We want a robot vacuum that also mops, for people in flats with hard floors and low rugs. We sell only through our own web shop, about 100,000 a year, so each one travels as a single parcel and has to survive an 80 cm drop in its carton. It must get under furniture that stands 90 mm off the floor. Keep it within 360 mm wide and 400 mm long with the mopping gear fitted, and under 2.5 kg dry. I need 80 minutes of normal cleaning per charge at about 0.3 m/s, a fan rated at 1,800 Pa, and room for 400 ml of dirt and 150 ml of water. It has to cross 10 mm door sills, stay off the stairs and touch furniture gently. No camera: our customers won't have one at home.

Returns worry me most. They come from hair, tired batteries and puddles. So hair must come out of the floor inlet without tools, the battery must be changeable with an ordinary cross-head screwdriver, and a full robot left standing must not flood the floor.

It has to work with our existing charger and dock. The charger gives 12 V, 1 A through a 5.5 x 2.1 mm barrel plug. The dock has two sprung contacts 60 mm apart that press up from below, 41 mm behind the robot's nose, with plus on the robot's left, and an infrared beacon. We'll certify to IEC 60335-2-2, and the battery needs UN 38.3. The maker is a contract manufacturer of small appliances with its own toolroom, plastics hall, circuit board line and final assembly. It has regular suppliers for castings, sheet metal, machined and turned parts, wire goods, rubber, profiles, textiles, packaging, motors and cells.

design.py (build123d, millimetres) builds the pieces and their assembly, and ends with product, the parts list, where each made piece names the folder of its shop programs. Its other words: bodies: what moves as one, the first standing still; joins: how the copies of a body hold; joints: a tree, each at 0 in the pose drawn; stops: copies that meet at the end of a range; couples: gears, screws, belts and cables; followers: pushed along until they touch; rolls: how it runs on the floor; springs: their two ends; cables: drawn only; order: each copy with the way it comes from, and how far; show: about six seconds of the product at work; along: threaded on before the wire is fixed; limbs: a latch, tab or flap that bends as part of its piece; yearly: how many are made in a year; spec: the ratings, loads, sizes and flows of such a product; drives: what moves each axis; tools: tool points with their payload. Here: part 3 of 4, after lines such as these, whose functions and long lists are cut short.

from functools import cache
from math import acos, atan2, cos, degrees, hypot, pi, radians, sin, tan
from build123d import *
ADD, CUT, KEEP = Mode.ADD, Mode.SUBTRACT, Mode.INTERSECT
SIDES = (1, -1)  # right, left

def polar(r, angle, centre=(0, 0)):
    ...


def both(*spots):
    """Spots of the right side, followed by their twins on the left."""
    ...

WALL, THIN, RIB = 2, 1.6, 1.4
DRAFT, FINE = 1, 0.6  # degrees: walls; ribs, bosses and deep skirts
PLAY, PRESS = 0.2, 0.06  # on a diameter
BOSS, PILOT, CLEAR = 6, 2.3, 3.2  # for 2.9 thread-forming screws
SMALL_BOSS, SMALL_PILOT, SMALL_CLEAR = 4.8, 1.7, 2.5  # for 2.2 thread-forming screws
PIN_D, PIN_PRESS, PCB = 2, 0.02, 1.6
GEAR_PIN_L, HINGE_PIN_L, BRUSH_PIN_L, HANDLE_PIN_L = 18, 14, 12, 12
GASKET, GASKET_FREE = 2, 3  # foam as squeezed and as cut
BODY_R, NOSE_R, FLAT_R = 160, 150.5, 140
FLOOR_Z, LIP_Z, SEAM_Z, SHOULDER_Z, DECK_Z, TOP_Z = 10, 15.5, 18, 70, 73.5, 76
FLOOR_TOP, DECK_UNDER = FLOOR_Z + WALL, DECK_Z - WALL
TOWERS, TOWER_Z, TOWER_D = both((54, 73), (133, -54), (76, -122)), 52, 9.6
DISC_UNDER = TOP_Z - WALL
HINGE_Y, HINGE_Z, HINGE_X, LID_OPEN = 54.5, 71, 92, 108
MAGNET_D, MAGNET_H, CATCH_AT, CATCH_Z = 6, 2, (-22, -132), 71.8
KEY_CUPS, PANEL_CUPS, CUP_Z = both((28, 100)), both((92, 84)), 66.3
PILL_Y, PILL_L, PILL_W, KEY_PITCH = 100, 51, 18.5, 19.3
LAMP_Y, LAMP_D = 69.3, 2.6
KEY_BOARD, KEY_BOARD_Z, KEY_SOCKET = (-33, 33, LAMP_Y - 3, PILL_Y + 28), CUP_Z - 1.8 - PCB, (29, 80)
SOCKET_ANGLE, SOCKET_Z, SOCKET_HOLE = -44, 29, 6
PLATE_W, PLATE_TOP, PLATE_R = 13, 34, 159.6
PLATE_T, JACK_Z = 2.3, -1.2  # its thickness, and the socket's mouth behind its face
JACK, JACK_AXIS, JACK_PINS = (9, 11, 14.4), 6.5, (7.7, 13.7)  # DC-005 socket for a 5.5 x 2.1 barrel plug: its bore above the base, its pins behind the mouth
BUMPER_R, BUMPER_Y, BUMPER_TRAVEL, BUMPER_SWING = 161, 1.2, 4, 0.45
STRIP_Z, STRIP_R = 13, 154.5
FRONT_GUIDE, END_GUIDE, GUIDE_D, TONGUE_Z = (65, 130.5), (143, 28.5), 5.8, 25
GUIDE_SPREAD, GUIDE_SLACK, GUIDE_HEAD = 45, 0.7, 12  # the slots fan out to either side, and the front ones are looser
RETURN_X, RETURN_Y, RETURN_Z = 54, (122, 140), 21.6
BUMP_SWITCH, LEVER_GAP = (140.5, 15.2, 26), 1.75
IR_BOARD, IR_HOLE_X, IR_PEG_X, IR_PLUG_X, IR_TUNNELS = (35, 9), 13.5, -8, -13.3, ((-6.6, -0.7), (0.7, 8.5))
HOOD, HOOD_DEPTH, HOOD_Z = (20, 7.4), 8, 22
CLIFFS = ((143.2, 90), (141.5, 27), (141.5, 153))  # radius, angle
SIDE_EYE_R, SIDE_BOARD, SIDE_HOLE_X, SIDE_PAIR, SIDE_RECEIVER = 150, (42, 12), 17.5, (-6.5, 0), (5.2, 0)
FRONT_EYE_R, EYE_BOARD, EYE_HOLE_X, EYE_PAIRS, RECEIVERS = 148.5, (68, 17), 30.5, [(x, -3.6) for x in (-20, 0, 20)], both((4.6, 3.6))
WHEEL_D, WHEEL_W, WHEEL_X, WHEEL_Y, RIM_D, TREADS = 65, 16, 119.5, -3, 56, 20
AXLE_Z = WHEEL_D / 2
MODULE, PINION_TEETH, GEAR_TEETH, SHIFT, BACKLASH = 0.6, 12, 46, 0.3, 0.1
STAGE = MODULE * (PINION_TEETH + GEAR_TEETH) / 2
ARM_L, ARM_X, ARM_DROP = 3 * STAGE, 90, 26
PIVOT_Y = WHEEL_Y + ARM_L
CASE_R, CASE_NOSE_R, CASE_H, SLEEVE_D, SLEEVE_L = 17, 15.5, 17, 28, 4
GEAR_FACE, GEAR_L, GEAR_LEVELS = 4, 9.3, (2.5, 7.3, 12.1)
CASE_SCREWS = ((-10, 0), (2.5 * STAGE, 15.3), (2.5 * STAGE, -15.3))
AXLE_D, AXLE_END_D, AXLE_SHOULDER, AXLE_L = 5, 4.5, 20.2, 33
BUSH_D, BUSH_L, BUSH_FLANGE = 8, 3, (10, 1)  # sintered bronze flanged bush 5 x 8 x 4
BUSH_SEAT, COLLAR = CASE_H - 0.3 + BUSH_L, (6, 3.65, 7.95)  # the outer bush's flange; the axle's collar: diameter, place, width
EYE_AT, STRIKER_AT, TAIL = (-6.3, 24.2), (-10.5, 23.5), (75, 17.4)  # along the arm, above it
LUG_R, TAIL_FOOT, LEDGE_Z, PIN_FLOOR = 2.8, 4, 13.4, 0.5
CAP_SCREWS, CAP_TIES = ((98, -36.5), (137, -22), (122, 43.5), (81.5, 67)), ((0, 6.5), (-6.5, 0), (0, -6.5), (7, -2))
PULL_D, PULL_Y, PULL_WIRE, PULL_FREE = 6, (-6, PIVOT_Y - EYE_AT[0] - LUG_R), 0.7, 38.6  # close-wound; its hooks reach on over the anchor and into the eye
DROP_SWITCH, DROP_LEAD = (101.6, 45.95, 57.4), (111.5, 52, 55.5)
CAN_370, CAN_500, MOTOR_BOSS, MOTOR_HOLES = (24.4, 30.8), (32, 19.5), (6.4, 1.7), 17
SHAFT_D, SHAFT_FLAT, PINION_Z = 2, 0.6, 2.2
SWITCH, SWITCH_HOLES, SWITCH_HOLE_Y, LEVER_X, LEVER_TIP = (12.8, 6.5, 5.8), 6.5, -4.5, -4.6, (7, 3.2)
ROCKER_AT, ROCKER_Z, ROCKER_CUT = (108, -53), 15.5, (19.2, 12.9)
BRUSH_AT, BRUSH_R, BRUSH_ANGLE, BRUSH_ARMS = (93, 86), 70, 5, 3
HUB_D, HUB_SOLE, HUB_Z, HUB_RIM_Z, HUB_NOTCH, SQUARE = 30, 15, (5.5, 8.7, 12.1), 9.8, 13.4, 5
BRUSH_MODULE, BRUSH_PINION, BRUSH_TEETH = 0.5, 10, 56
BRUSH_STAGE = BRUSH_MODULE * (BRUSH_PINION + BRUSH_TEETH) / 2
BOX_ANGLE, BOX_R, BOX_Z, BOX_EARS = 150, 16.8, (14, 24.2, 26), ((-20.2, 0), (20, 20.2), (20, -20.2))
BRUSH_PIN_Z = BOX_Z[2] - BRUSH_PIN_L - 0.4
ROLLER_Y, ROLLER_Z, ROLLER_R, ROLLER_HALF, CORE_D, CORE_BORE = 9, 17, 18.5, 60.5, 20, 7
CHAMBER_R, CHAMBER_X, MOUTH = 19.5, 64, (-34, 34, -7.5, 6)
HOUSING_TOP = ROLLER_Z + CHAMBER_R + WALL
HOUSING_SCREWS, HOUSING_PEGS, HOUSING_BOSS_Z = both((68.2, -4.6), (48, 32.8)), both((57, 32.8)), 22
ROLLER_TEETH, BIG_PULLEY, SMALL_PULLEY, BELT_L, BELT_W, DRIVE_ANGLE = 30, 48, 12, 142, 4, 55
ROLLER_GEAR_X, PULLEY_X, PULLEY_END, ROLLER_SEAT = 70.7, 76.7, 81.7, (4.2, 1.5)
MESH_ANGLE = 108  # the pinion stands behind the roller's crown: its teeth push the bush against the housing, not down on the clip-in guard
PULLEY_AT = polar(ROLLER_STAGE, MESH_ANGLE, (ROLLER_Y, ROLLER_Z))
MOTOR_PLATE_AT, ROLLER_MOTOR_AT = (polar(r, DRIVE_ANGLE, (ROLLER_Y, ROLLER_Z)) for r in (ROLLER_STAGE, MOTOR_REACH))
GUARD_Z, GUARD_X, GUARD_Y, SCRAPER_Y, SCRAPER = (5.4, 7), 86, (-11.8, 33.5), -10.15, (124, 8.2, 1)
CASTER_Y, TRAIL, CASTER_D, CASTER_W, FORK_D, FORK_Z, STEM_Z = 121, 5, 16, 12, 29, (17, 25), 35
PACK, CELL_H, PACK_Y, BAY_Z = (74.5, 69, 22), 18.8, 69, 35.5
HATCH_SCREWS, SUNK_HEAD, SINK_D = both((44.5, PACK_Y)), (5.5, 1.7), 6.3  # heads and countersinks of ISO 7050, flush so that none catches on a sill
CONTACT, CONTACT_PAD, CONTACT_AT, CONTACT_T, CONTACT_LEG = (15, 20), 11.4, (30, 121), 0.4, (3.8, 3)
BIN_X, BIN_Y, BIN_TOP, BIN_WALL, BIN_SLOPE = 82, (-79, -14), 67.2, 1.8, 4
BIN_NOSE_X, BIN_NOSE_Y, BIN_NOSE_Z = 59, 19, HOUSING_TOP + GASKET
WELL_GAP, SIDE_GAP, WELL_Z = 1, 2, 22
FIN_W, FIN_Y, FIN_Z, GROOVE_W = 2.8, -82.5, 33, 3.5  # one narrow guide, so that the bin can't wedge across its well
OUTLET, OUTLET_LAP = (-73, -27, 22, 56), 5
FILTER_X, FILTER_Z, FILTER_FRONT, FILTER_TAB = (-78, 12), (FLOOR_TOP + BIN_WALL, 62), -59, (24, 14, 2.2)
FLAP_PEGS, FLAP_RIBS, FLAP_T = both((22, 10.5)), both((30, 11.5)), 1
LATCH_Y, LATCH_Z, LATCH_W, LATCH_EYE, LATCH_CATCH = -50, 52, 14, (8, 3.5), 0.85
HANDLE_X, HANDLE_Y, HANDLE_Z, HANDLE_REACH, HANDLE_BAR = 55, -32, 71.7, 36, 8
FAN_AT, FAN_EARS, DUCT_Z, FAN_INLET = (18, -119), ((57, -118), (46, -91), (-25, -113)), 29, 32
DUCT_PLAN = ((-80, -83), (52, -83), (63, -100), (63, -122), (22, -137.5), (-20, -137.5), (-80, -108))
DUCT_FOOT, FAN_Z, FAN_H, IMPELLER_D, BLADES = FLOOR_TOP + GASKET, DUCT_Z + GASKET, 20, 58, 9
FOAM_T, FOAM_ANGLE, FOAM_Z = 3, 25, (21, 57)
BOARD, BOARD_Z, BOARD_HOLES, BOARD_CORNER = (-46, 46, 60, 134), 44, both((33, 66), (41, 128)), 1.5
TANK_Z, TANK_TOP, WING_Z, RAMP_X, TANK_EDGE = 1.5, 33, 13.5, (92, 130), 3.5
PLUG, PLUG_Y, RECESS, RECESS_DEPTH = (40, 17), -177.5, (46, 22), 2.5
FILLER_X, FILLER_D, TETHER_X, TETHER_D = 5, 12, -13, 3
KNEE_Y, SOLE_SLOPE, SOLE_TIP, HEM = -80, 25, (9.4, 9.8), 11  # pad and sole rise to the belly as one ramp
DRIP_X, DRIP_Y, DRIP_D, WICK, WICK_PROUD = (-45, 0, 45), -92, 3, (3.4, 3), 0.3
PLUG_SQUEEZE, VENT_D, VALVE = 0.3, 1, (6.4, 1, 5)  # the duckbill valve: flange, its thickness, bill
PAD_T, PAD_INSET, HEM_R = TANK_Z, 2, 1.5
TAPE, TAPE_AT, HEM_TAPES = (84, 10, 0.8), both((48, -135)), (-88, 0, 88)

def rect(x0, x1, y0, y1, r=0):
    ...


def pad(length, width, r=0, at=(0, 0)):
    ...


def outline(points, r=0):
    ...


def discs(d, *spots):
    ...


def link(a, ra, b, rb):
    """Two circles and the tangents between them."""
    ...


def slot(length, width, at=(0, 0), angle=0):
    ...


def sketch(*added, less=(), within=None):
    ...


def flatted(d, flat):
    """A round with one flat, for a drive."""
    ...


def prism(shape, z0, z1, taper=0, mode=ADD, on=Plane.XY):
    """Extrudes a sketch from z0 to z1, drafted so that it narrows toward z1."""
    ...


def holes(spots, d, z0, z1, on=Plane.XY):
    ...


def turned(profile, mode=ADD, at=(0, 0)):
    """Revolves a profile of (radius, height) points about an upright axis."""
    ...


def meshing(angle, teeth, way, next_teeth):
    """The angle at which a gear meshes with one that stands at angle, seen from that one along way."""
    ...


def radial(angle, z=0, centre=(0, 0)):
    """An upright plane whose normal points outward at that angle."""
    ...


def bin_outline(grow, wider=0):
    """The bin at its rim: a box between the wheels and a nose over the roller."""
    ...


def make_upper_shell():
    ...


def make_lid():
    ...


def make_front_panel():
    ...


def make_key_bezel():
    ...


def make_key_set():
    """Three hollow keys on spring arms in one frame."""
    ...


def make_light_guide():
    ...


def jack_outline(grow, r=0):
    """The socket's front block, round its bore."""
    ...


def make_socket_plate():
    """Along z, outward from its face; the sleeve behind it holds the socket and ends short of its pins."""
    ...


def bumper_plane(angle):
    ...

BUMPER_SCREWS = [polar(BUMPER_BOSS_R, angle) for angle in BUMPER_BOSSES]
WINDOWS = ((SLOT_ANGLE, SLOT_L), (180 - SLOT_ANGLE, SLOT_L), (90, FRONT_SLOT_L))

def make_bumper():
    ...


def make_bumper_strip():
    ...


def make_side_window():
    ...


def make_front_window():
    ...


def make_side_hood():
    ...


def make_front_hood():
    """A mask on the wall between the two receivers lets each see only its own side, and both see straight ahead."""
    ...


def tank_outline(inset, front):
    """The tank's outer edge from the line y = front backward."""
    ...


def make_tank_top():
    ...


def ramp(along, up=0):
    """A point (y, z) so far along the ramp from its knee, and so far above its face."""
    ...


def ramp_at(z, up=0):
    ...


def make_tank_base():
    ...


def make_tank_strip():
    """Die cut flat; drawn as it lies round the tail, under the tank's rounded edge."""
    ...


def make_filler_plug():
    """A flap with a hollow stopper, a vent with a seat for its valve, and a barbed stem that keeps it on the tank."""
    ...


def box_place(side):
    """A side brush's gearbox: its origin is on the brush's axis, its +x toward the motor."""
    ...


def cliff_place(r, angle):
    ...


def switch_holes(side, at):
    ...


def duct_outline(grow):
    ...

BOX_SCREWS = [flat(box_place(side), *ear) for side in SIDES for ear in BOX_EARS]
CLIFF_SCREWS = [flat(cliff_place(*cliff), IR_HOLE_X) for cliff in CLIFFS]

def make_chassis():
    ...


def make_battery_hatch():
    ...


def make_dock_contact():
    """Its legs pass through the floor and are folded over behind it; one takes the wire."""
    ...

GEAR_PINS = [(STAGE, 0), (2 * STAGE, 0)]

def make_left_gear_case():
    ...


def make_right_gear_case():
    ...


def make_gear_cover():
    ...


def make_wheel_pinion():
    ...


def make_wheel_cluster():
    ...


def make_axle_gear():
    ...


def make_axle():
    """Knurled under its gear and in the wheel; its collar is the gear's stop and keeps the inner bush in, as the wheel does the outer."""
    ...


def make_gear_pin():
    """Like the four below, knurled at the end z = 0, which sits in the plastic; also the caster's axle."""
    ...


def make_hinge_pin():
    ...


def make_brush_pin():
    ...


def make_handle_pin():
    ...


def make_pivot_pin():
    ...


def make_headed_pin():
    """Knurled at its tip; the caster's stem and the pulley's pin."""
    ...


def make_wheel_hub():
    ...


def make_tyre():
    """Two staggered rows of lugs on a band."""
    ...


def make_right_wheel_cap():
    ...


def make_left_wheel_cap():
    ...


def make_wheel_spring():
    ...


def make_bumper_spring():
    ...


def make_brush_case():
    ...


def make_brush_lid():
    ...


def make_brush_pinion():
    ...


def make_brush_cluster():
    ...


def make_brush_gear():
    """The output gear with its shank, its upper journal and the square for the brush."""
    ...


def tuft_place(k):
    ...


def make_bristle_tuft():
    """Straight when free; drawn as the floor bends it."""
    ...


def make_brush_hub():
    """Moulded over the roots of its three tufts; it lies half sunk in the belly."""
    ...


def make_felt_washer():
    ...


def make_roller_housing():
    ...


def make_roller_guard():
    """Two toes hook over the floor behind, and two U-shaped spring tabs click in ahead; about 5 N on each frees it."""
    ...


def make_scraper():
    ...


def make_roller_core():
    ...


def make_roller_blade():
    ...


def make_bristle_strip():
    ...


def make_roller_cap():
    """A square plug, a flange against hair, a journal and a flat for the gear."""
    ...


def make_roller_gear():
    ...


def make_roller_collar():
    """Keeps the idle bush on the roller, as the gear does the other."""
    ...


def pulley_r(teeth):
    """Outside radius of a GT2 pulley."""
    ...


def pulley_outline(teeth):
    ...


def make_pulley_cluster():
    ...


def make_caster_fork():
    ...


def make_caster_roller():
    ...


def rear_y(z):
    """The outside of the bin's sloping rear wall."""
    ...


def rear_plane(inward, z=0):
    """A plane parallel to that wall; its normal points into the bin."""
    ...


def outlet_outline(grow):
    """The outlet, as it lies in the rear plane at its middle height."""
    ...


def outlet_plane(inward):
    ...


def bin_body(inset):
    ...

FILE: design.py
def latch_eye():
    return rect(LATCH_Y - LATCH_EYE[0] / 2, LATCH_Y + LATCH_EYE[0] / 2, LATCH_Z, LATCH_Z + LATCH_EYE[1])


def across_latch(section, side, width, mode=ADD):
    """Extrudes a section of (x, z) points of the right latch."""
    prism(outline([(side * x, z) for x, z in section]), -LATCH_Y - width / 2, -LATCH_Y + width / 2, 0, mode, Plane.XZ)


@cache
def make_bin():
    floor = FLOOR_TOP + BIN_WALL
    with BuildPart() as p:
        add(bin_body(0))
        add(bin_body(BIN_WALL), mode=CUT)
        prism(rect(*MOUTH, 2), BIN_NOSE_Z, BIN_NOSE_Z + BIN_WALL, 0, CUT)
        prism(discs(3.2, *FLAP_PEGS), BIN_NOSE_Z + BIN_WALL, BIN_NOSE_Z + BIN_WALL + 2.5)
        prism(rect(*OUTLET, 2), -BIN_Y[0], -BIN_Y[0] - 8, 0, CUT, Plane.XZ)
        low, tip = LATCH_Z + 0.1, BIN_X + PLAY + LATCH_CATCH
        for side in SIDES:  # catches for the cover, and ribs that bear on the well against the push of the outlet's gasket
            across_latch([(BIN_X - 1, low), (tip, low), (tip, low + 0.6), (BIN_X - 1, low + 4)], side, LATCH_EYE[0] - 2 * PLAY)
            prism(pad(3, 2.6, at=(side * (BIN_X - 3), BIN_Y[1] - 0.5)), BIN_TOP, WELL_Z, DRAFT)
        with BuildPart():  # fin that runs in the well's groove
            prism(rect(-FIN_W / 2, FIN_W / 2, FIN_Y, BIN_Y[0] + 5), BIN_TOP, FIN_Z, FINE)
            split(bisect_by=rear_plane(BIN_WALL / 2), keep=Keep.BOTTOM)
        with BuildPart():  # guides that wedge the filter against the rear wall
            x0, x1 = FILTER_X[0] - 0.2, FILTER_X[1] + 0.2
            guides = sketch(rect(-BIN_X, x0 + 3, FILTER_FRONT + 0.4, FILTER_FRONT + 0.4 + RIB), rect(x1 - 3, x1 + 0.4 + RIB, FILTER_FRONT + 0.4, FILTER_FRONT + 0.4 + RIB),
                            rect(x1 + 0.4, x1 + 0.4 + RIB, BIN_Y[0], FILTER_FRONT + 1), rect(-BIN_X, x0 - 0.4, FILTER_FRONT - 5, FILTER_FRONT - 5 + RIB))
            prism(guides, FILTER_Z[1] - 10, floor - 0.5, -FINE)
            add(bin_body(BIN_WALL / 2), mode=KEEP)
    return p.part


def cover_lip():
    return sketch(bin_outline(-BIN_WALL - 0.25), less=[bin_outline(-BIN_WALL - 0.25 - RIB)])


@cache
def make_bin_cover():
    """A finger lifts either latch off its catch; the well's catch bears on its front edge and keeps the bin on its gaskets."""
    top, inner, tip = BIN_TOP + BIN_WALL, BIN_X + PLAY, LATCH_Z - 5
    with BuildPart() as p:
        prism(bin_outline(0), BIN_TOP, top)
        prism(cover_lip(), BIN_TOP, BIN_TOP - 2)
        face, roof = FILTER_FRONT + 0.05, FILTER_Z[1]
        keeper = outline([(face - 11, BIN_TOP), (face + 4, BIN_TOP), (face + 3.8, roof - 3), (face + 1.5, roof - 3), (face, roof - 1), (face, roof), (face - 10.8, roof)])
        with BuildPart():  # ribs that hold the filter down and against its gasket
            prism(sketch(*(pad(RIB, 20, at=(x, face - 3)) for x in (FILTER_X[0] + 15, FILTER_X[1] - 15))), BIN_TOP, roof - 3, FINE)
            prism(keeper, -BIN_X, BIN_X, 0, KEEP, Plane.YZ)
        prism(sketch(*(pad(8, RIB, at=at) for at in FLAP_RIBS)), BIN_TOP, BIN_NOSE_Z + BIN_WALL + FLAP_T, FINE)  # keep the flap on its pegs
        for side in SIDES:
            prism(rect(side * (BIN_X - 1), side * (inner + BIN_WALL), LATCH_Y - LATCH_W / 2, LATCH_Y + LATCH_W / 2), BIN_TOP, top)
            prism(pad(BIN_WALL, LATCH_W, at=(side * (inner + BIN_WALL / 2), LATCH_Y)), BIN_TOP, tip, FINE)
            across_latch([(inner, tip + 2.5), (inner + 0.9, tip), (inner, tip)], side, LATCH_W, CUT)
            lug = sketch(link((HANDLE_Y, HANDLE_Z), 2.2, (HANDLE_Y, top - 1), 3), within=rect(BIN_Y[0], 0, top, DISC_UNDER))
            prism(lug, side * (HANDLE_X + PLAY), side * (HANDLE_X + PLAY + 4), on=Plane.YZ)
        prism(latch_eye(), -BODY_R, BODY_R, 0, CUT, Plane.YZ)
        holes([(HANDLE_Y, HANDLE_Z)], PIN_D + 0.15, -BIN_X, BIN_X, Plane.YZ)
    return p.part


@cache
def make_bin_handle():
    """A bail that lies flat on the cover; its origin is on its hinge."""
    r, bar = 2.1, HANDLE_BAR
    with BuildPart() as p:
        with BuildSketch(mode=Mode.PRIVATE) as bail:
            add(rect(-HANDLE_X, HANDLE_X, -HANDLE_REACH, HANDLE_REACH, 12))
            add(rect(bar - HANDLE_X, HANDLE_X - bar, bar - HANDLE_REACH, HANDLE_REACH - bar, 12 - bar), mode=CUT)
            add(rect(-BIN_X, BIN_X, -BIN_X, 0), mode=KEEP)
        prism(bail.sketch, BIN_TOP + BIN_WALL - HANDLE_Z, 0.7)
        for side in SIDES:
            prism(discs(2 * r), side * HANDLE_X, side * (HANDLE_X - bar), on=Plane.YZ)
        holes([(0, 0)], PIN_D - PIN_PRESS, -BIN_X, BIN_X, Plane.YZ)
    return p.part


def filter_outline(inset):
    return rect(FILTER_X[0] + inset, FILTER_X[1] - inset, FILTER_Z[0] + inset, FILTER_Z[1] - inset)


@cache
def make_filter_frame():
    """A wedge round the pleats, with a coarse screen and a pull tab in front."""
    width, height = FILTER_X[1] - FILTER_X[0], FILTER_Z[1] - FILTER_Z[0]
    with BuildPart() as p:
        prism(filter_outline(0), -BIN_Y[0], -FILTER_FRONT, FINE, on=Plane.XZ)
        split(bisect_by=rear_plane(BIN_WALL + GASKET), keep=Keep.TOP)
        prism(filter_outline(THIN + PLAY), RIB - FILTER_FRONT, -BIN_Y[0], -FINE, CUT, Plane.XZ)
        with BuildSketch(mode=Mode.PRIVATE) as screen:
            with Locations((sum(FILTER_X) / 2, sum(FILTER_Z) / 2)):
                with GridLocations((width - 4) / 10, (height - 4) / 5, 10, 5):
                    Rectangle((width - 4) / 10 - RIB, (height - 4) / 5 - RIB)
        prism(screen.sketch, -FILTER_FRONT, RIB - FILTER_FRONT, 0, CUT, Plane.XZ)
        wide, reach, thick = FILTER_TAB
        prism(pad(wide, thick, at=(sum(FILTER_X) / 2, FILTER_Z[1] - 0.25 - thick / 2)), -FILTER_FRONT, -FILTER_FRONT - reach, FINE, on=Plane.XZ)
    return p.part


def flat_part(shape, thickness):
    with BuildPart() as p:
        prism(shape, 0, thickness)
    return p.part


def flap_outline():
    return sketch(rect(MOUTH[0] - 3, MOUTH[1] + 3, MOUTH[2] - 2.5, FLAP_PEGS[0][1] + 4.8, 2), less=[discs(3, *FLAP_PEGS)])


def inlet_gasket_outline():
    return sketch(rect(MOUTH[0] - 4.4, MOUTH[1] + 4.4, MOUTH[2] - 4.4, MOUTH[3] + 4.1, 2), less=[rect(*MOUTH, 2)])


def outlet_gasket_outline():
    return sketch(outlet_outline(OUTLET_LAP), less=[outlet_outline(0)])


def fan_gasket_outline():
    return sketch(discs(FAN_INLET + 12), less=[discs(FAN_INLET)])


@cache
def make_inlet_flap():
    return flat_part(flap_outline(), FLAP_T)


@cache
def make_inlet_gasket():
    return flat_part(inlet_gasket_outline(), GASKET_FREE)


@cache
def make_outlet_gasket():
    return flat_part(outlet_gasket_outline(), GASKET_FREE)


@cache
def make_filter_gasket():
    width, height = FILTER_X[1] - FILTER_X[0], FILTER_Z[1] - FILTER_Z[0]
    return flat_part(sketch(pad(width, height, 1), less=[pad(width - 8, height - 8, 1)]), GASKET_FREE)


def duct_foot(grow):
    return sketch(duct_outline(grow), rect(OUTLET[0] - 7 - grow, OUTLET[1] + 7 + grow, DUCT_PLAN[0][1] - 12, rear_y(DUCT_FOOT) - GASKET + grow, 1))


@cache
def make_duct_gasket():
    return flat_part(sketch(duct_foot(1.4), less=[duct_foot(-2.6)]), GASKET_FREE)


@cache
def make_fan_gasket():
    return flat_part(fan_gasket_outline(), GASKET_FREE)


def duct_body(inset):
    """A low channel under the fan, and a hood that reaches up to the bin's outlet."""
    x0, x1, top, foot = OUTLET[0] - 7 + inset, OUTLET[1] + 7 - inset, OUTLET[3] + 7 - inset, DUCT_FOOT - inset
    side = [(BIN_Y[0] + 10, foot), (BIN_Y[0] + 10, top), (BIN_Y[0] - 12 + 0.6 * inset, top), (DUCT_PLAN[-1][1] + 4 + inset, DUCT_Z - inset), (DUCT_PLAN[-1][1] + 4 + inset, foot)]
    with BuildPart() as p:
        prism(rect(x0, x1, DUCT_PLAN[-1][1], BIN_Y[0] + 10), foot, top, FINE)
        prism(outline(side), x0 - 1, x1 + 1, 0, KEEP, Plane.YZ)
        split(bisect_by=rear_plane(-GASKET - inset), keep=Keep.BOTTOM)
        prism(duct_outline(-inset), foot, DUCT_Z - inset, FINE)
    return p.part


@cache
def make_fan_duct():
    with BuildPart() as p:
        add(duct_body(0))
        add(duct_body(WALL), mode=CUT)
        prism(rect(*OUTLET, 2), -BIN_Y[0] - 4, -BIN_Y[0] + 5, 0, CUT, Plane.XZ)
        holes([FAN_AT], FAN_INLET, DUCT_Z - WALL, DUCT_Z)
        holes(FAN_EARS, CLEAR, DUCT_Z - WALL, DUCT_Z)
    return p.part


FOAM_R = BODY_R - WALL - FOAM_T


@cache
def make_exhaust_foam():
    with BuildPart() as p:
        with BuildSketch(Plane.XZ):
            add(rect(FOAM_R, FOAM_R + FOAM_T, *FOAM_Z))
        revolve(axis=Axis.Z, revolution_arc=2 * FOAM_ANGLE)
    return p.part


@cache
def make_wick():
    """A felt plug that meters the water; with the pad off, it is pulled out and a new one pushed in."""
    return flat_part(discs(WICK[0]), WICK[1])


@cache
def make_mop_pad():
    """Its hem is folded up the ramp, where the tapes hold it and the sole shields its edge."""
    with BuildPart() as p:
        with BuildSketch(mode=Mode.PRIVATE) as side:
            Polygon((-2 * BODY_R, 0), ramp(0), ramp(HEM), ramp(HEM, PAD_T), ramp_at(PAD_T, PAD_T), (-2 * BODY_R, PAD_T), align=None)
            for z, r in ((0, HEM_R + PAD_T), (PAD_T, HEM_R)):
                fillet(side.vertices().sort_by_distance(ramp_at(z, z))[0], r)
        prism(tank_outline(PAD_INSET, KNEE_Y + 2 * HEM), 0, FLOOR_Z)
        prism(side.sketch, -BODY_R, BODY_R, 0, KEEP, Plane.YZ)
    return p.part


@cache
def make_battery_pad():
    return flat_part(pad(50, 40, 3), 2)


# ---------------------------------------------------------------- sensors and boards


@cache
def make_cliff_hood():
    """Two tunnels, one for the emitter and one for the detector; the board lies on top."""
    with BuildPart() as p:
        prism(pad(*HOOD), 0, -HOOD_DEPTH, FINE)
        prism(sketch(pad(*HOOD), link((HOOD[0] / 2 - 2, 0), HOOD[1] / 2, (IR_HOLE_X, 0), 3)), 0, WALL)
        prism(sketch(*(rect(*tunnel, -2.3, 2.3) for tunnel in IR_TUNNELS)), WALL, -HOOD_DEPTH, FINE, CUT)
        prism(discs(1.6, (IR_PEG_X, 0)), WALL, WALL + PCB)
        holes([(IR_HOLE_X, 0)], SMALL_CLEAR, 0, WALL)
    return p.part


def board(shape, *drilled):
    with BuildPart() as p:
        prism(shape, 0, PCB)
        for spots, d in drilled:
            holes(spots, d, 0, PCB)
    return p.part


@cache
def make_main_board():
    return board(rect(*BOARD, BOARD_CORNER), (BOARD_HOLES, CLEAR))


@cache
def make_key_board():
    return board(rect(*KEY_BOARD, BOARD_CORNER), (KEY_CUPS, SMALL_CLEAR))


@cache
def make_ir_board():
    return board(pad(*IR_BOARD, BOARD_CORNER), ([(IR_HOLE_X, 0)], SMALL_CLEAR), ([(IR_PEG_X, 0)], 1.7))


@cache
def make_front_board():
    return board(pad(*EYE_BOARD, BOARD_CORNER), (both((EYE_HOLE_X, 0)), SMALL_CLEAR))


@cache
def make_side_board():
    return board(pad(*SIDE_BOARD, BOARD_CORNER), ([(SIDE_HOLE_X, 0)], SMALL_CLEAR), ([(-SIDE_HOLE_X, 0)], 1.7))


# ---------------------------------------------------------------- bought parts


@cache
def screw(d, length, head, height, point):
    """A pan head with a cross recess; the shank points to -z."""
    with BuildPart() as p:
        turned([(0, -length), (0.1 * d if point > 1 else 0.38 * d, -length), (d / 2, point - length), (d / 2, 0), (head / 2, 0), (head / 2, 0.55 * height), (0.33 * head, height), (0, height)])
        prism(sketch(pad(d, 0.22 * d), pad(0.22 * d, d)), height, 0.4 * height, 0, CUT)
    return p.part


def tapping(d, length):
    return screw(d, length, round(1.9 * d, 1), 0.83 * d, 0.8 * d)


@cache
def sunk_screw(d, length, head, height):
    """A 90 degree countersunk head with a cross recess, flush with z = 0; the shank points to -z."""
    with BuildPart() as p:
        turned([(0, -length), (0.1 * d, -length), (d / 2, 0.8 * d - length), (d / 2, -height), (head / 2, (head - d) / 2 - height), (head / 2, 0), (0, 0)])
        prism(sketch(pad(d, 0.22 * d), pad(0.22 * d, d)), 0, -0.7 * height, 0, CUT)
    return p.part


@cache
def make_bush():
    """Its flange stands on z = 0, its body points to -z."""
    bore, (flange, height) = AXLE_D / 2 + 0.025, BUSH_FLANGE
    with BuildPart() as p:
        turned([(bore, height), (flange / 2, height), (flange / 2, 0), (BUSH_D / 2, 0), (BUSH_D / 2, 0.3 - BUSH_L), (BUSH_D / 2 - 0.3, -BUSH_L), (bore, -BUSH_L)])
    return p.part


@cache
def motor_can(d, length, encoder=False):
    """The front face lies at z = 0, the can behind it."""
    r, bore, (boss, proud) = d / 2, SHAFT_D / 2 + 0.02, MOTOR_BOSS
    with BuildPart() as p:
        turned([(bore, proud), (boss / 2, proud), (boss / 2, 0), (r - 0.6, 0), (r, -0.6), (r, -length), (boss / 2, -length), (boss / 2, -length - 1.5), (bore, -length - 1.5),
                (bore, 3 - length), (r - 4, 3 - length), (r - 4, -4), (bore, -4)])
        holes([(0, side * MOTOR_HOLES / 2) for side in SIDES], 2.5, -3.5, 0)
        prism(sketch(*(pad(0.5, 2, at=(side * (r - 3.5), 0)) for side in SIDES)), -length, -length - 3)
        if encoder:  # Hall board on the terminals, with its socket
            prism(sketch(discs(d - 2), less=[discs(boss)]), -length - 2, -length - 3.2)
            prism(sketch(pad(3, 12, at=(8.6, 0)), pad(2, 4, at=(-7.6, 0))), -length - 3.2, -length - 7)
    return p.part


@cache
def motor_rotor(d, length, shaft, flat_from, encoder=False):
    r = SHAFT_D / 2
    with BuildPart() as p:
        turned([(0, flat_from), (r, flat_from), (r, -4.1), (d / 2 - 4.5, -4.1), (d / 2 - 4.5, 7 - length), (2.5, 7 - length), (2.5, 3.1 - length), (r, 3.1 - length), (r, -length - 1.5), (0, -length - 1.5)])
        prism(flatted(SHAFT_D, SHAFT_FLAT), flat_from, shaft)
        if encoder:  # magnet disc
            turned([(0, -length), (r, -length), (r, -length - 4), (6, -length - 4), (6, -length - 6.5), (0, -length - 6.5)])
    return p.part


@cache
def make_motor_pulley():
    r = pulley_r(SMALL_PULLEY)
    with BuildPart() as p:
        prism(pulley_outline(SMALL_PULLEY), 0, PULLEY_END - PULLEY_X)
        prism(discs(2 * r + 3), 0, -0.8)
        prism(discs(2 * r + 3), PULLEY_END - PULLEY_X, PULLEY_END - PULLEY_X + 0.8)
        prism(discs(6), -0.8, -4)
        prism(flatted(SHAFT_D - 0.03, SHAFT_FLAT), -4, 7, 0, CUT)
    return p.part


@cache
def make_belt():
    loop = lambda grow: link(PULLEY_AT, pulley_r(BIG_PULLEY) + grow, ROLLER_MOTOR_AT, pulley_r(SMALL_PULLEY) + grow)
    with BuildPart() as p:
        prism(sketch(loop(0.7), less=[loop(0)]), PULLEY_X + 0.4, PULLEY_X + 0.4 + BELT_W, on=Plane.YZ)
    return p.part


def volute(inset):
    """The blower's scroll, which widens counter-clockwise to a nozzle that points rearward."""
    radius = lambda angle: IMPELLER_D / 2 + 2.6 + (angle - 240) / 50 - inset
    with BuildSketch() as s:
        with BuildLine():
            scroll = Spline(*(polar(radius(a), a) for a in range(240, 541, 20)))
            end, start = scroll @ 1, scroll @ 0
            Polyline(end, (end.X + 2, -27 - 2 * inset), (start.X, -30 - 2 * inset), start)
        make_face()
    return s.sketch


FAN_LUGS = [(x - FAN_AT[0], y - FAN_AT[1]) for x, y in FAN_EARS]
GROMMET, SLEEVE = (8, 5.8, 6.2), (3.2, 4, 6)  # flange, neck, height; bore, outside, length


@cache
def make_blower():
    ear_z = DUCT_Z + 2.1 - FAN_Z
    with BuildPart() as p:
        prism(volute(0), 0, FAN_H)
        prism(sketch(*(link((0.6 * x, 0.6 * y), 6, (x, y), 4.6) for x, y in FAN_LUGS)), ear_z, ear_z + 2)
        turned([(0, FAN_H), (18, FAN_H), (17, FAN_H + 10), (15, FAN_H + 12), (0, FAN_H + 12)])
        prism(pad(6, 11, at=(-19, 0)), FAN_H, FAN_H + 5)
        prism(volute(1.5), 1.5, FAN_H - 1.5, 0, CUT)
        holes([(0, 0)], FAN_INLET - 2, ear_z, 1.5)
        holes([(0, 0)], 3.05, FAN_H - 1.5, FAN_H + 10)
        holes(FAN_LUGS, GROMMET[1], ear_z, ear_z + 2)
    return p.part


@cache
def make_impeller():
    r, top = IMPELLER_D / 2, FAN_H - 2.2
    with BuildPart() as p:
        turned([(0, 7), (3, 7), (8, top - 1.2), (r, top - 1.2), (r, top), (3, top), (3, FAN_H - 1.6), (1.5, FAN_H - 1.6), (1.5, FAN_H + 9.9), (0, FAN_H + 9.9)])
        turned([(FAN_INLET / 2 - 1, 2.2), (r, 2.2), (r, 3.2), (FAN_INLET / 2 - 1, 3.2)])
        with BuildSketch(mode=Mode.PRIVATE) as vanes:
            with BuildLine(mode=Mode.PRIVATE) as vane:
                ThreePointArc(polar(12, 0), polar(20, -28), polar(r - 0.6, -52))
            with PolarLocations(0, BLADES):
                SlotArc(vane.wire(), 1)
        prism(vanes.sketch, 3.2, top - 1.2)
    return p.part


@cache
def make_grommet():
    flange, neck, height = GROMMET
    with BuildPart() as p:
        turned([(SLEEVE[1] / 2, 0), (flange / 2, 0), (flange / 2, 2.1), (neck / 2, 2.1), (neck / 2, 4.1), (flange / 2, 4.1), (flange / 2, height), (SLEEVE[1] / 2, height)])
    return p.part


@cache
def make_microswitch():
    """Its plunger points to +y from the face at y = 0."""
    length, depth, thick = SWITCH
    with BuildPart() as p:
        prism(rect(-length / 2, length / 2, -depth, 0), -thick / 2, thick / 2)
        prism(rect(-2.9, -1.1, -2, 0), -1.5, 1.5, 0, CUT)
        prism(sketch(*(rect(x - 0.2, x + 0.2, -depth - 3, -depth) for x in (-5, 0, 5))), -0.5, 0.5)
        holes([(side * SWITCH_HOLES / 2, SWITCH_HOLE_Y) for side in SIDES], 2.25, -thick, thick)
    return p.part


@cache
def make_switch_lever():
    with BuildPart() as p:
        prism(outline([(LEVER_X, 0), (LEVER_TIP[0], LEVER_TIP[1] - 0.3), LEVER_TIP, (LEVER_X, 0.3)]), -1.9, 1.9)
        prism(rect(-2.6, -1.4, -0.8, 0.8), -1.4, 1.4)
    return p.part


@cache
def make_rocker_switch():
    with BuildPart() as p:
        prism(pad(19, 12.7), 0, -11)
        prism(pad(21, 15, 1), 0, 2)
        prism(outline([(-8.3, 2), (8.3, 2), (8.3, 5), (0, 3.1), (-8.3, 3.1)]), -5, 5, on=Plane.XZ)
        prism(sketch(*(pad(0.8, 4.8, at=(side * 3.5, 0)) for side in SIDES)), -11, -17)
    return p.part


@cache
def make_charging_socket():
    """DC-005: the mouth lies at z = 0 and takes a 5.5 x 2.1 barrel plug; the pins stand out of the base."""
    half = JACK[0] / 2
    with BuildPart() as p:
        prism(jack_outline(0), 0, -3.5)
        prism(sketch(discs(8), rect(-half, half, -JACK_AXIS, 0)), -3.5, -JACK[2])
        prism(sketch(discs(6.3), less=[discs(2)]), 0, -10, 0, CUT)
        for behind_mouth in JACK_PINS:
            prism(rect(-1.2, 1.2, -JACK_AXIS - 3.5, -JACK_AXIS), 0.2 - behind_mouth, -0.2 - behind_mouth)
        prism(rect(half - 0.2, half + 0.2, -JACK_AXIS - 3.5, -3), 1.2 - sum(JACK_PINS) / 2, -1.2 - sum(JACK_PINS) / 2)
    return p.part


@cache
def make_battery():
    """Four 18650 cells with their strips and insulators in a sleeve, and the protection board on top."""
    width, length, height = PACK
    with BuildPart() as p:
        prism(slot(width, CELL_H, (0, CELL_H / 2)), -length / 2, length / 2, on=Plane.XZ)
        prism(pad(50, 16, 1, (0, 24)), CELL_H - 1, height)
    return p.part

@cache
def make_vent_valve():
    """Its bill points to -z; the slit is left off"""
    flange, thick, bill = VALVE
    with BuildPart() as p:
        turned([(0, -bill), (2, -bill), (2, 0), (flange / 2, 0), (flange / 2, thick), (1.3, thick), (1.3, -1), (0, -bill + 1)])
        prism(outline([(-0.4, -bill), (0.4, -bill), (flange, thick + bill), (-flange, thick + bill)]), -flange, flange, 0, KEEP, Plane.XZ)
    return p.part


@cache
def make_pleats():
    """A zigzag of HEPA paper, sealed into its frame all round."""
    x0, x1, folds, depth = FILTER_X[0] + THIN + PLAY, FILTER_X[1] - THIN - PLAY, 18, 8
    ridge = [(x0 + (x1 - x0) * k / (2 * folds), FILTER_FRONT - RIB - depth * (k % 2)) for k in range(2 * folds + 1)]
    with BuildPart() as p:
        prism(outline(ridge + [(x, y - 1.2) for x, y in reversed(ridge)]), FILTER_Z[0] + THIN + PLAY, FILTER_Z[1] - THIN - PLAY)
    return p.part


# ---------------------------------------------------------------- places

DOWN, FLIP = Location(), Rot(180, 0, 0)  # a screw that is driven from above, and one from below
ALONG_X = Plane.YZ.location
BUMPER_AT = Pos(0, BUMPER_Y)
CLUSTER_ANGLE = meshing(0, PINION_TEETH, 0, GEAR_TEETH)
SECOND_ANGLE = meshing(CLUSTER_ANGLE, PINION_TEETH, 0, GEAR_TEETH)
AXLE_ANGLE = meshing(SECOND_ANGLE, PINION_TEETH, 0, GEAR_TEETH)
ROLLER_ANGLE, ROLLER_SHAFT = 45, PULLEY_END + 0.8 - CHAMBER_X


def at(spots, z, turn=DOWN):
    return [Pos(x, y, z) * turn for x, y in spots]


def arms(*local):
    """The same places on the right arm and on the left."""
    return [Plane((side * ARM_X, PIVOT_Y, AXLE_Z), x_dir=(0, -1, 0), z_dir=(side, 0, 0)).location * place for side in SIDES for place in local]


def boxes(*local):
    return [box_place(side) * place for side in SIDES for place in local]


def brush_train(side):
    """Places of the output gear, the cluster and the motor's rotor, with their teeth in mesh."""
    output = side * (BRUSH_ANGLE - BOX_ANGLE)
    cluster = meshing(output, BRUSH_TEETH, 0, BRUSH_PINION)
    rotor = meshing(cluster, BRUSH_TEETH, 0, BRUSH_PINION)
    return [box_place(side) * Pos(k * BRUSH_STAGE, 0) * Rot(0, 0, angle) * turn for k, (angle, turn) in enumerate(((output, DOWN), (cluster, DOWN), (rotor, Pos(0, 0, BOX_Z[2]) * FLIP)))]


def switch_place(side, spot, tip):
    """tip: 1 if the lever's end points outboard."""
    return Pos(side * spot[0], spot[1], spot[2]) * Rot(0, 0 if side == tip else 180, 0)


def panes(which, *local):
    return [BUMPER_AT * bumper_plane(angle).location * place for angle, _ in which for place in local]


def roller(x=0, turn=0):
    return ALONG_X * Pos(ROLLER_Y, ROLLER_Z, x) * Rot(0, 0, ROLLER_ANGLE + turn)


BRUSH_TRAINS = [brush_train(side) for side in SIDES]
BRUSH_MOTOR = Pos(2 * BRUSH_STAGE, 0, BOX_Z[2]) * FLIP
ROLLER_MOTOR = ALONG_X * Pos(*ROLLER_MOTOR_AT, CHAMBER_X) * Rot(0, 0, DRIVE_ANGLE + 90)
MOTOR_SCREW_SPOTS = [(0, side * MOTOR_HOLES / 2) for side in SIDES]
SWITCHES = [switch_place(side, spot, tip) for spot, tip in ((DROP_SWITCH, -1), (BUMP_SWITCH, 1)) for side in SIDES]
CLIFF_PLACES = [cliff_place(*cliff) for cliff in CLIFFS]
SOCKET_AT = radial(SOCKET_ANGLE, SOCKET_Z).offset(PLATE_R).location
WHEELS = arms(Pos(ARM_L, 0, WHEEL_X - ARM_X))
CASTER_AXLE = ALONG_X * Pos(CASTER_Y - TRAIL, CASTER_D / 2)


def tape_places(up):
    """Two tapes under the sole and three along the hem, so far above the pad's face."""
    return at(TAPE_AT, up) + [Pos(x, *ramp(HEM / 2 + 0.1, up)) * Rot(SOLE_SLOPE, 0, 0) for x in HEM_TAPES]


if __name__ == "__main__":
    long_screw, small_screw, short_screw = tapping(2.9, 9.5), tapping(2.2, 9.5), tapping(2.2, 6.5)
    magnet, tape = flat_part(discs(MAGNET_D), MAGNET_H), flat_part(pad(*TAPE[:2]), TAPE[2])
    assembly = Compound(children=[
        Location() * make_chassis(),  # Chassis-1
        Location() * make_upper_shell(),  # Upper shell-1
        Location() * make_front_panel(),  # Front panel-1
        Location() * make_lid(),  # Lid-1
        *[ALONG_X * Pos(HINGE_Y, HINGE_Z, side * (HINGE_X + PLAY + HINGE_PIN_L)) * turn * make_hinge_pin() for side, turn in zip(SIDES, (FLIP, DOWN))],  # Hinge pin
        Pos(0, PILL_Y) * make_key_bezel(),  # Key bezel-1
        Pos(0, PILL_Y) * make_key_set(),  # Key set-1
        Pos(0, LAMP_Y) * make_light_guide(),  # Light guide-1
        Pos(0, 0, KEY_BOARD_Z) * make_key_board(),  # Key board-1
        *[place * small_screw for place in at(KEY_CUPS, KEY_BOARD_Z, FLIP) + at(PANEL_CUPS, KEY_BOARD_Z + PCB, FLIP)],  # Panel screw
        *[place * long_screw for place in at(TOWERS, TOWER_Z - WALL, FLIP)],  # Shell screw
        *[place * magnet for place in at([CATCH_AT], DISC_UNDER - MAGNET_H) + at([CATCH_AT], CATCH_Z - PLAY - MAGNET_H)],  # Magnet
        SOCKET_AT * make_socket_plate(),  # Socket plate-1
        SOCKET_AT * Pos(0, 0, JACK_Z) * make_charging_socket(),  # Charging socket-1
        Pos(*ROCKER_AT, ROCKER_Z) * FLIP * make_rocker_switch(),  # Power switch-1
        *[place * make_dock_contact() for place in at(both(CONTACT_AT), FLOOR_Z)],  # Dock contact
        Pos(0, PACK_Y, BAY_Z - PACK[2] - 0.1) * make_battery(),  # Battery-1
        Pos(0, PACK_Y, FLOOR_TOP) * make_battery_pad(),  # Battery pad-1
        Location() * make_battery_hatch(),  # Battery hatch-1
        *[place * sunk_screw(2.9, 9.5, *SUNK_HEAD) for place in at(HATCH_SCREWS, FLOOR_Z, FLIP)],  # Hatch screw
        Pos(0, 0, BOARD_Z) * make_main_board(),  # Main board-1
        *[place * long_screw for place in at(BOARD_HOLES, BOARD_Z + PCB)],  # Board screw
        BUMPER_AT * make_bumper(),  # Bumper-1
        BUMPER_AT * make_bumper_strip(),  # Bumper strip-1
        *[BUMPER_AT * place * small_screw for place in at(BUMPER_SCREWS, STRIP_Z + WALL, FLIP)],  # Strip screw
        *[place * screw(2.9, 8, GUIDE_HEAD, 2.2, 2.3) for place in at(both(FRONT_GUIDE, END_GUIDE), TONGUE_Z + WALL + PLAY)],  # Guide screw
        *[Pos(side * RETURN_X, RETURN_Y[0], RETURN_Z) * Rot(-90, 0, 0) * make_bumper_spring() for side in SIDES],  # Bumper spring
        *[place * make_side_window() for place in panes(WINDOWS[:2], DOWN)],  # Side window
        *[place * make_front_window() for place in panes(WINDOWS[2:], DOWN)],  # Front window
        *[place * make_front_board() for place in panes(WINDOWS[2:], Pos(0, 0, FRONT_EYE_R - PCB))],  # Front sensor board
        *[place * make_front_hood() for place in panes(WINDOWS[2:], DOWN)],  # Front hood
        *[place * make_side_hood() for place in panes(WINDOWS[:2], DOWN)],  # Side hood
        *[place * make_side_board() for place in panes(WINDOWS[:2], Pos(0, 0, SIDE_EYE_R - PCB))],  # Side sensor board
        *[place * Pos(0, 0, WALL + PCB) * FLIP * make_ir_board() for place in CLIFF_PLACES],  # IR board
        *[place * short_screw for place in panes(WINDOWS[:2], Pos(SIDE_HOLE_X, 0, SIDE_EYE_R - PCB) * FLIP) + panes(WINDOWS[2:], *at(both((EYE_HOLE_X, 0)), FRONT_EYE_R - PCB, FLIP))],  # Sensor screw
        *[place * make_cliff_hood() for place in CLIFF_PLACES],  # Cliff hood
        *[place * small_screw for place in at(CLIFF_SCREWS, HOOD_Z + WALL + PCB)],  # Cliff screw
        *[place * make_microswitch() for place in SWITCHES],  # Microswitch
        *[place * make_switch_lever() for place in SWITCHES],  # Switch lever
        *[Pos(*switch_holes(side, spot)[0], spot[2] + SWITCH[2] / 2) * tapping(2.2, 10) for spot in (DROP_SWITCH, BUMP_SWITCH) for side in SIDES],  # Switch screw
        arms(DOWN)[0] * make_right_gear_case(),  # Right gear case-1
        arms(DOWN)[1] * make_left_gear_case(),  # Left gear case-1
        *[place * make_gear_cover() for place in arms(DOWN)],  # Gear cover
        *[place * small_screw for place in arms(*at(CASE_SCREWS, CASE_H + WALL))],  # Cover screw
        *[place * motor_can(*CAN_370, True) for place in arms(DOWN)],  # Wheel motor
        *[place * motor_rotor(*CAN_370, PINION_Z + GEAR_FACE + 0.6, PINION_Z, True) for place in arms(DOWN)],  # Wheel rotor
        *[place * screw(2.5, 5, 5, 2.1, 0.3) for place in arms(*at(MOTOR_SCREW_SPOTS, WALL)) + boxes(*(BRUSH_MOTOR * p for p in at(MOTOR_SCREW_SPOTS, BOX_Z[2] - BOX_Z[1]))) + [ROLLER_MOTOR * p for p in at(MOTOR_SCREW_SPOTS, WALL + 0.2)]],  # Motor screw
        *[place * make_wheel_pinion() for place in arms(Pos(0, 0, PINION_Z))],  # Wheel pinion
        *[place * make_gear_pin() for place in arms(*at(GEAR_PINS, PIN_FLOOR))],  # Gear pin
        *[place * make_wheel_cluster() for place in arms(Pos(STAGE, 0, GEAR_LEVELS[0]) * Rot(0, 0, CLUSTER_ANGLE), Pos(2 * STAGE, 0, GEAR_LEVELS[1]) * Rot(0, 0, SECOND_ANGLE))],  # Wheel cluster
        *[place * make_axle_gear() for place in arms(Pos(ARM_L, 0, GEAR_LEVELS[2]) * Rot(0, 0, AXLE_ANGLE))],  # Axle gear
        *[place * make_axle() for place in arms(Pos(ARM_L, 0, 0.5))],  # Axle
        *[place * make_bush() for place in arms(Pos(ARM_L, 0, BUSH_L), Pos(ARM_L, 0, BUSH_SEAT)) + [roller(CHAMBER_X - 0.3) * FLIP, roller(0.3 - CHAMBER_X)]],  # Bush
        *[place * make_pivot_pin() for place in arms(Pos(0, 0, CASE_H - 4))],  # Pivot pin
        *[place * make_wheel_hub() for place in WHEELS],  # Wheel hub
        *[place * make_tyre() for place in WHEELS],  # Tyre
        Location() * make_right_wheel_cap(),  # Right wheel cap-1
        Location() * make_left_wheel_cap(),  # Left wheel cap-1
        *[place * long_screw for place in at(both(*CAP_SCREWS), AXLE_Z + WALL)],  # Cap screw
        *[Pos(side * (ARM_X + WALL / 2), PULL_Y[0], AXLE_Z + EYE_AT[1]) * Rot(-90, 0, 0) * make_wheel_spring() for side in SIDES],  # Wheel spring
        Pos(0, CASTER_Y) * make_caster_fork(),  # Caster fork-1
        CASTER_AXLE * make_caster_roller(),  # Caster roller-1
        CASTER_AXLE * Pos(0, 0, GEAR_PIN_L / 2) * FLIP * make_gear_pin(),  # Caster pin-1
        *[place * make_headed_pin() for place in (Pos(0, CASTER_Y, STEM_Z + PLAY), ALONG_X * Pos(*PULLEY_AT, PULLEY_END + PLAY))],  # Headed pin
        *[place * make_brush_case() for place in boxes(DOWN)],  # Brush case
        *[place * make_brush_lid() for place in boxes(DOWN)],  # Brush lid
        *[place * long_screw for place in at(BOX_SCREWS, BOX_Z[2])],  # Gearbox screw
        *[place * motor_can(*CAN_500) for place in boxes(BRUSH_MOTOR)],  # Brush motor
        *[train[2] * motor_rotor(*CAN_500, PINION_Z + 3.4, PINION_Z) for train in BRUSH_TRAINS],  # Brush rotor
        *[train[2] * Pos(0, 0, PINION_Z) * make_brush_pinion() for train in BRUSH_TRAINS],  # Brush pinion
        *[place * make_brush_pin() for place in boxes(Pos(BRUSH_STAGE, 0, BRUSH_PIN_Z))],  # Brush pin
        *[train[1] * make_brush_cluster() for train in BRUSH_TRAINS],  # Brush cluster
        *[train[0] * make_brush_gear() for train in BRUSH_TRAINS],  # Brush gear
        *[place * make_felt_washer() for place in at(both(BRUSH_AT), HUB_Z[2])],  # Felt washer
        *[train[0] * make_brush_hub() for train in BRUSH_TRAINS],  # Brush hub
        *[train[0] * tuft_place(k) * make_bristle_tuft() for train in BRUSH_TRAINS for k in range(BRUSH_ARMS)],  # Bristle tuft
        *[place * small_screw for place in at(both(BRUSH_AT), HUB_Z[1] - 1.2, FLIP)],  # Brush screw
        Location() * make_roller_housing(),  # Roller housing-1
        ROLLER_MOTOR * motor_can(*CAN_370),  # Roller motor-1
        ROLLER_MOTOR * motor_rotor(*CAN_370, ROLLER_SHAFT, PULLEY_X - CHAMBER_X - 4),  # Roller rotor-1
        ROLLER_MOTOR * Pos(0, 0, PULLEY_X - CHAMBER_X) * make_motor_pulley(),  # Motor pulley-1
        Location() * make_belt(),  # Belt-1
        ALONG_X * Pos(*PULLEY_AT, ROLLER_GEAR_X) * Rot(0, 0, meshing(ROLLER_ANGLE, ROLLER_TEETH, MESH_ANGLE, PINION_TEETH)) * make_pulley_cluster(),  # Pulley cluster-1
        roller() * make_roller_core(),  # Roller core-1
        *[roller(0, turn) * make_roller_blade() for turn in (0, 180)],  # Roller blade
        *[roller(0, turn) * make_bristle_strip() for turn in (90, 270)],  # Bristle strip
        *[place * make_roller_cap() for place in (roller(ROLLER_HALF), roller(-ROLLER_HALF) * FLIP)],  # Roller cap
        roller(ROLLER_GEAR_X) * make_roller_gear(),  # Roller gear-1
        roller(-ROLLER_GEAR_X) * FLIP * make_roller_collar(),  # Roller collar-1
        Location() * make_roller_guard(),  # Roller guard-1
        Pos(0, SCRAPER_Y + SCRAPER[2] / 2, SCRAPER[1] / 2) * Rot(90, 0, 0) * make_scraper(),  # Scraper-1
        *[place * long_screw for place in at(HOUSING_SCREWS, FLOOR_Z, FLIP)],  # Housing screw
        Pos(0, 0, HOUSING_TOP) * make_inlet_gasket(),  # Inlet gasket-1
        Location() * make_bin(),  # Bin-1
        Location() * make_bin_cover(),  # Bin cover-1
        Pos(0, HANDLE_Y, HANDLE_Z) * make_bin_handle(),  # Bin handle-1
        *[ALONG_X * Pos(HANDLE_Y, HANDLE_Z, side * (HANDLE_X - HANDLE_BAR)) * turn * make_handle_pin() for side, turn in zip(SIDES, (DOWN, FLIP))],  # Handle pin
        Pos(0, 0, BIN_NOSE_Z + BIN_WALL) * make_inlet_flap(),  # Inlet flap-1
        rear_plane(BIN_WALL, sum(FILTER_Z) / 2).location * Pos(-sum(FILTER_X) / 2, 0) * make_filter_gasket(),  # Filter gasket-1
        Location() * make_filter_frame(),  # Filter frame-1
        Location() * make_pleats(),  # HEPA pleats-1
        outlet_plane(-GASKET).location * make_outlet_gasket(),  # Outlet gasket-1
        Pos(0, 0, FLOOR_TOP) * make_duct_gasket(),  # Duct gasket-1
        Location() * make_fan_duct(),  # Fan duct-1
        Pos(*FAN_AT, DUCT_Z) * make_fan_gasket(),  # Fan gasket-1
        Pos(*FAN_AT, FAN_Z) * make_blower(),  # Blower-1
        Pos(*FAN_AT, FAN_Z) * make_impeller(),  # Impeller-1
        *[place * make_grommet() for place in at(FAN_EARS, DUCT_Z)],  # Grommet
        *[place * flat_part(sketch(discs(SLEEVE[1]), less=[discs(SLEEVE[0])]), SLEEVE[2]) for place in at(FAN_EARS, DUCT_Z)],  # Spacer
        *[place * tapping(2.9, 16) for place in at(FAN_EARS, DUCT_Z + SLEEVE[2])],  # Fan screw
        Rot(0, 0, -90 - FOAM_ANGLE) * make_exhaust_foam(),  # Exhaust foam-1
        Location() * make_tank_top(),  # Tank top-1
        Location() * make_tank_base(),  # Tank base-1
        Location() * make_tank_strip(),  # Tank strip-1
        *[Pos(x, DRIP_Y, TANK_Z - WICK_PROUD) * make_wick() for x in DRIP_X],  # Wick
        Pos(0, PLUG_Y, TANK_TOP - RECESS_DEPTH) * make_filler_plug(),  # Filler plug-1
        Pos(FILLER_X, PLUG_Y, TANK_TOP - RECESS_DEPTH) * make_vent_valve(),  # Vent valve-1
        *[place * tape for place in tape_places(PAD_T + TAPE[2])],  # Hook tape
        *[place * tape for place in tape_places(PAD_T)],  # Loop tape
        Location() * make_mop_pad(),  # Mop pad-1
    ])


# ---------------------------------------------------------------- product


def made(name, material, finish, **more):
    return {name: {"folder": name.lower().replace(" ", "_"), "material": material, "finish": finish, **more}}


def unit(names, bought, material, finishes, grams, **more):
    """The fixed and the moving part of a bought unit."""
    return {name: {"bought": bought, "material": material, "finish": finish, "grams": g, **(more if k == 0 else {})} for k, (name, finish, g) in enumerate(zip(names, finishes, grams))}


def copies(name, *numbers):
    return [f"{name}-{k}" for k in numbers]


def put(way, travel, *names):
    return {"put": list(names), "from": list(way), "travel": travel}


def hinge(name, on, at, axis, **more):
    return {"name": name, "type": "hinge", "on": on, "moves": name, "at": list(at), "axis": list(axis), **more}


SATIN, GLOSS, BLACK, WHITE, SMOKE = "#38383d plastic", "#2a2a2b plastic", "#1d1d1f plastic", "#ecebe4 plastic", "#30383e clear"
WIRE = "cold-heading steel C10C"
MOTOR_THREADS = [{"male": False, "d": 2.5, "pitch": 0.45, "from": [x, y, 0], "to": [x, y, -3.5]} for x, y in MOTOR_SCREW_SPOTS]
UP, BELOW, AHEAD, RIGHT, LEFT = (0, 0, 1), (0, 0, -1), (0, 1, 0), (1, 0, 0), (-1, 0, 0)
HANDS = (("right", 1, 1), ("left", -1, 2))  # name, side, number of its copies
WICKS, HOOKS, LOOPS = copies("Wick", 1, 2, 3), copies("Hook tape", *range(1, 6)), copies("Loop tape", *range(1, 6))

pieces = {
    **made("Chassis", "ABS V0", SATIN), **made("Upper shell", "ABS", SATIN), **made("Front panel", "ABS", GLOSS), **made("Lid", "ABS", GLOSS),
    **made("Key bezel", "ABS", SATIN), **made("Key set", "PC", "#404046 plastic"), **made("Light guide", "PC", "#111114 clear"), **made("Socket plate", "ABS", SATIN),
    **made("Bumper", "ABS", SATIN), **made("Bumper strip", "ABS", SATIN), **made("Side window", "PC", "#0b0b16 plastic"), **made("Front window", "PC", "#0b0b16 plastic"),  # black that passes infrared
    **made("Bumper spring", "stainless steel 304", "stainless steel"), **made("Wheel spring", "spring steel", "steel"),
    **made("Battery hatch", "ABS V0", SATIN), **made("Battery pad", "foam", "black foam"), **made("Dock contact", "brass C260", "nickel", set=True),
    **made("Main board", "FR4", "green"), **made("Key board", "FR4", "green"), **made("IR board", "FR4", "green"), **made("Front sensor board", "FR4", "green"),
    **made("Side sensor board", "FR4", "green"), **made("Front hood", "ABS", BLACK), **made("Side hood", "ABS", BLACK),
    **made("Cliff hood", "ABS", BLACK), **made("Right gear case", "ABS", BLACK), **made("Left gear case", "ABS", BLACK), **made("Gear cover", "ABS", BLACK),
    **made("Wheel pinion", "PA6", WHITE), **made("Wheel cluster", "acetal (POM)", WHITE), **made("Axle gear", "PA6", WHITE),
    **made("Axle", WIRE, "nickel"), **made("Headed pin", WIRE, "nickel"), **made("Gear pin", WIRE, "nickel"), **made("Caster pin", WIRE, "nickel", folder="gear_pin"),
    **made("Hinge pin", WIRE, "nickel"), **made("Brush pin", WIRE, "nickel"), **made("Handle pin", WIRE, "nickel"), **made("Pivot pin", WIRE, "nickel"),
    **made("Wheel hub", "PA6", BLACK), **made("Tyre", "TPU", "#2b2b2d rubber"), **made("Right wheel cap", "ABS", BLACK), **made("Left wheel cap", "ABS", BLACK),
    **made("Caster fork", "acetal (POM)", BLACK), **made("Caster roller", "PA6", WHITE),
    **made("Brush case", "acetal (POM)", BLACK), **made("Brush lid", "acetal (POM)", BLACK), **made("Brush pinion", "PA6", WHITE), **made("Brush cluster", "acetal (POM)", WHITE),
    **made("Brush gear", "PA6", WHITE), **made("Brush hub", "PP", BLACK), **made("Felt washer", "felt", "grey felt"),
    **made("Roller housing", "ABS", BLACK), **made("Pulley cluster", "acetal (POM)", WHITE), **made("Roller core", "ABS", "#77777b plastic"),
    **made("Roller blade", "TPE", "#e0861a rubber"), **made("Roller cap", "acetal (POM)", BLACK), **made("Roller gear", "PA6", WHITE),
    **made("Roller collar", "PA6", WHITE), **made("Roller guard", "ABS", SATIN), **made("Scraper", "rubber EPDM", "black rubber"),
    **made("Bin", "ABS", "clear"), **made("Bin cover", "ABS", "clear"), **made("Bin handle", "ABS", "#e0861a plastic"), **made("Inlet flap", "silicone", "grey rubber"),
    **made("Filter frame", "ABS", "#77777b plastic"), **made("Fan duct", "ABS", BLACK),
    **made("Inlet gasket", "foam", "black foam"), **made("Outlet gasket", "foam", "black foam"), **made("Fan gasket", "foam", "black foam"),
    **made("Filter gasket", "foam", "black foam"), **made("Duct gasket", "foam", "black foam"), **made("Exhaust foam", "foam", "black foam"),  # the last is open-celled
    **made("Tank top", "ABS", SMOKE), **made("Tank base", "ABS", "#262c31 plastic"), **made("Filler plug", "silicone", "#f0960f rubber"),
    **made("Tank strip", "rubber EPDM", "black rubber"), **made("Wick", "felt", "white felt"), **made("Mop pad", "fabric", "#3c4248 fabric"),
    **unit(("Wheel motor", "Wheel rotor"), "DC motor 370, 7.4 V 2.5 W, with Hall encoder", "steel", ("zinc steel", "copper"), (38, 18), threads=MOTOR_THREADS),
    **unit(("Roller motor", "Roller rotor"), "DC motor 370, 7.4 V 6 W", "steel", ("zinc steel", "copper"), (35, 17), threads=MOTOR_THREADS),
    **unit(("Brush motor", "Brush rotor"), "DC motor 500, 7.4 V 1 W", "steel", ("zinc steel", "copper"), (31, 14), threads=MOTOR_THREADS),
    **unit(("Blower", "Impeller"), "brushless motor with blower fan, 7.4 V 18 W, 1800 Pa, with driver and speed signal", "PBT", (BLACK, WHITE), (85, 30)),
    **unit(("Hook tape", "Loop tape"), "low-profile hook-and-loop tape 10 mm, 1.6 mated", "fabric", ("black fabric", "black fabric"), (0.3, 0.3)),  # they part to wash the pad
    "Microswitch": {"bought": "subminiature lever microswitch 30 V 0.1 A", "material": "PBT", "finish": BLACK, "grams": 0.6},
    "Switch lever": {"bought": "subminiature lever microswitch 30 V 0.1 A", "material": "stainless steel", "finish": "stainless steel", "grams": 0.1},
    "Battery": {"bought": "lithium-ion pack 2S2P 18650, 7.4 V 6000 mAh, with protection board, thermistor and fuse", "material": "PVC", "finish": "#1f5fc4 plastic", "grams": 200},
    "Power switch": {"bought": "SWITCH rocker"},  # its snap-in barbs are left off
    "Charging socket": {"bought": "DC socket DC-005 for a 5.5 x 2.1 barrel plug, 12 V 1 A", "material": "PBT", "finish": "#0c0c0c plastic", "grams": 1.5},
    "Bush": {"bought": "flanged sintered bronze bush 5 x 8 x 4", "material": "bronze", "finish": "bronze", "grams": 0.9},
    "Belt": {"bought": f"GT2 belt {BELT_L} x {BELT_W}", "material": "rubber", "finish": "black rubber", "grams": 1},  # its teeth are left off
    "Motor pulley": {"bought": "GT2 pulley, 12 teeth, 2 mm flatted bore", "material": "brass", "finish": "brass", "grams": 3},
    "Bristle tuft": {"bought": "nylon bristle tuft 4 x 3", "material": "PA6", "finish": "#2c2c2e plastic", "grams": 0.5},  # a bundle with a fused root, drawn solid
    "Bristle strip": {"bought": "nylon strip brush with T foot", "material": "PA6", "finish": "#1d1d1f plastic", "grams": 3, "flexible": True},  # its 0.2 bristles are drawn packed into one leaf
    "HEPA pleats": {"bought": "HEPA filter pleat pack H11", "material": "paper", "finish": "white paper", "grams": 4},
    "Vent valve": {"bought": "silicone duckbill valve 6.4, opens at 4 mbar", "material": "silicone", "finish": "white rubber", "grams": 0.1},  # a full tank's head is 2.8 mbar, so only a dry pad draws water
    "Grommet": {"bought": "rubber damper grommet, 4 mm bore", "material": "rubber", "finish": "black rubber", "grams": 0.3},
    "Spacer": {"bought": "spacer tube 3.2 x 4 x 6", "material": "brass", "finish": "brass", "grams": 0.2},
    "Magnet": {"bought": "MAGNET 6x2"},
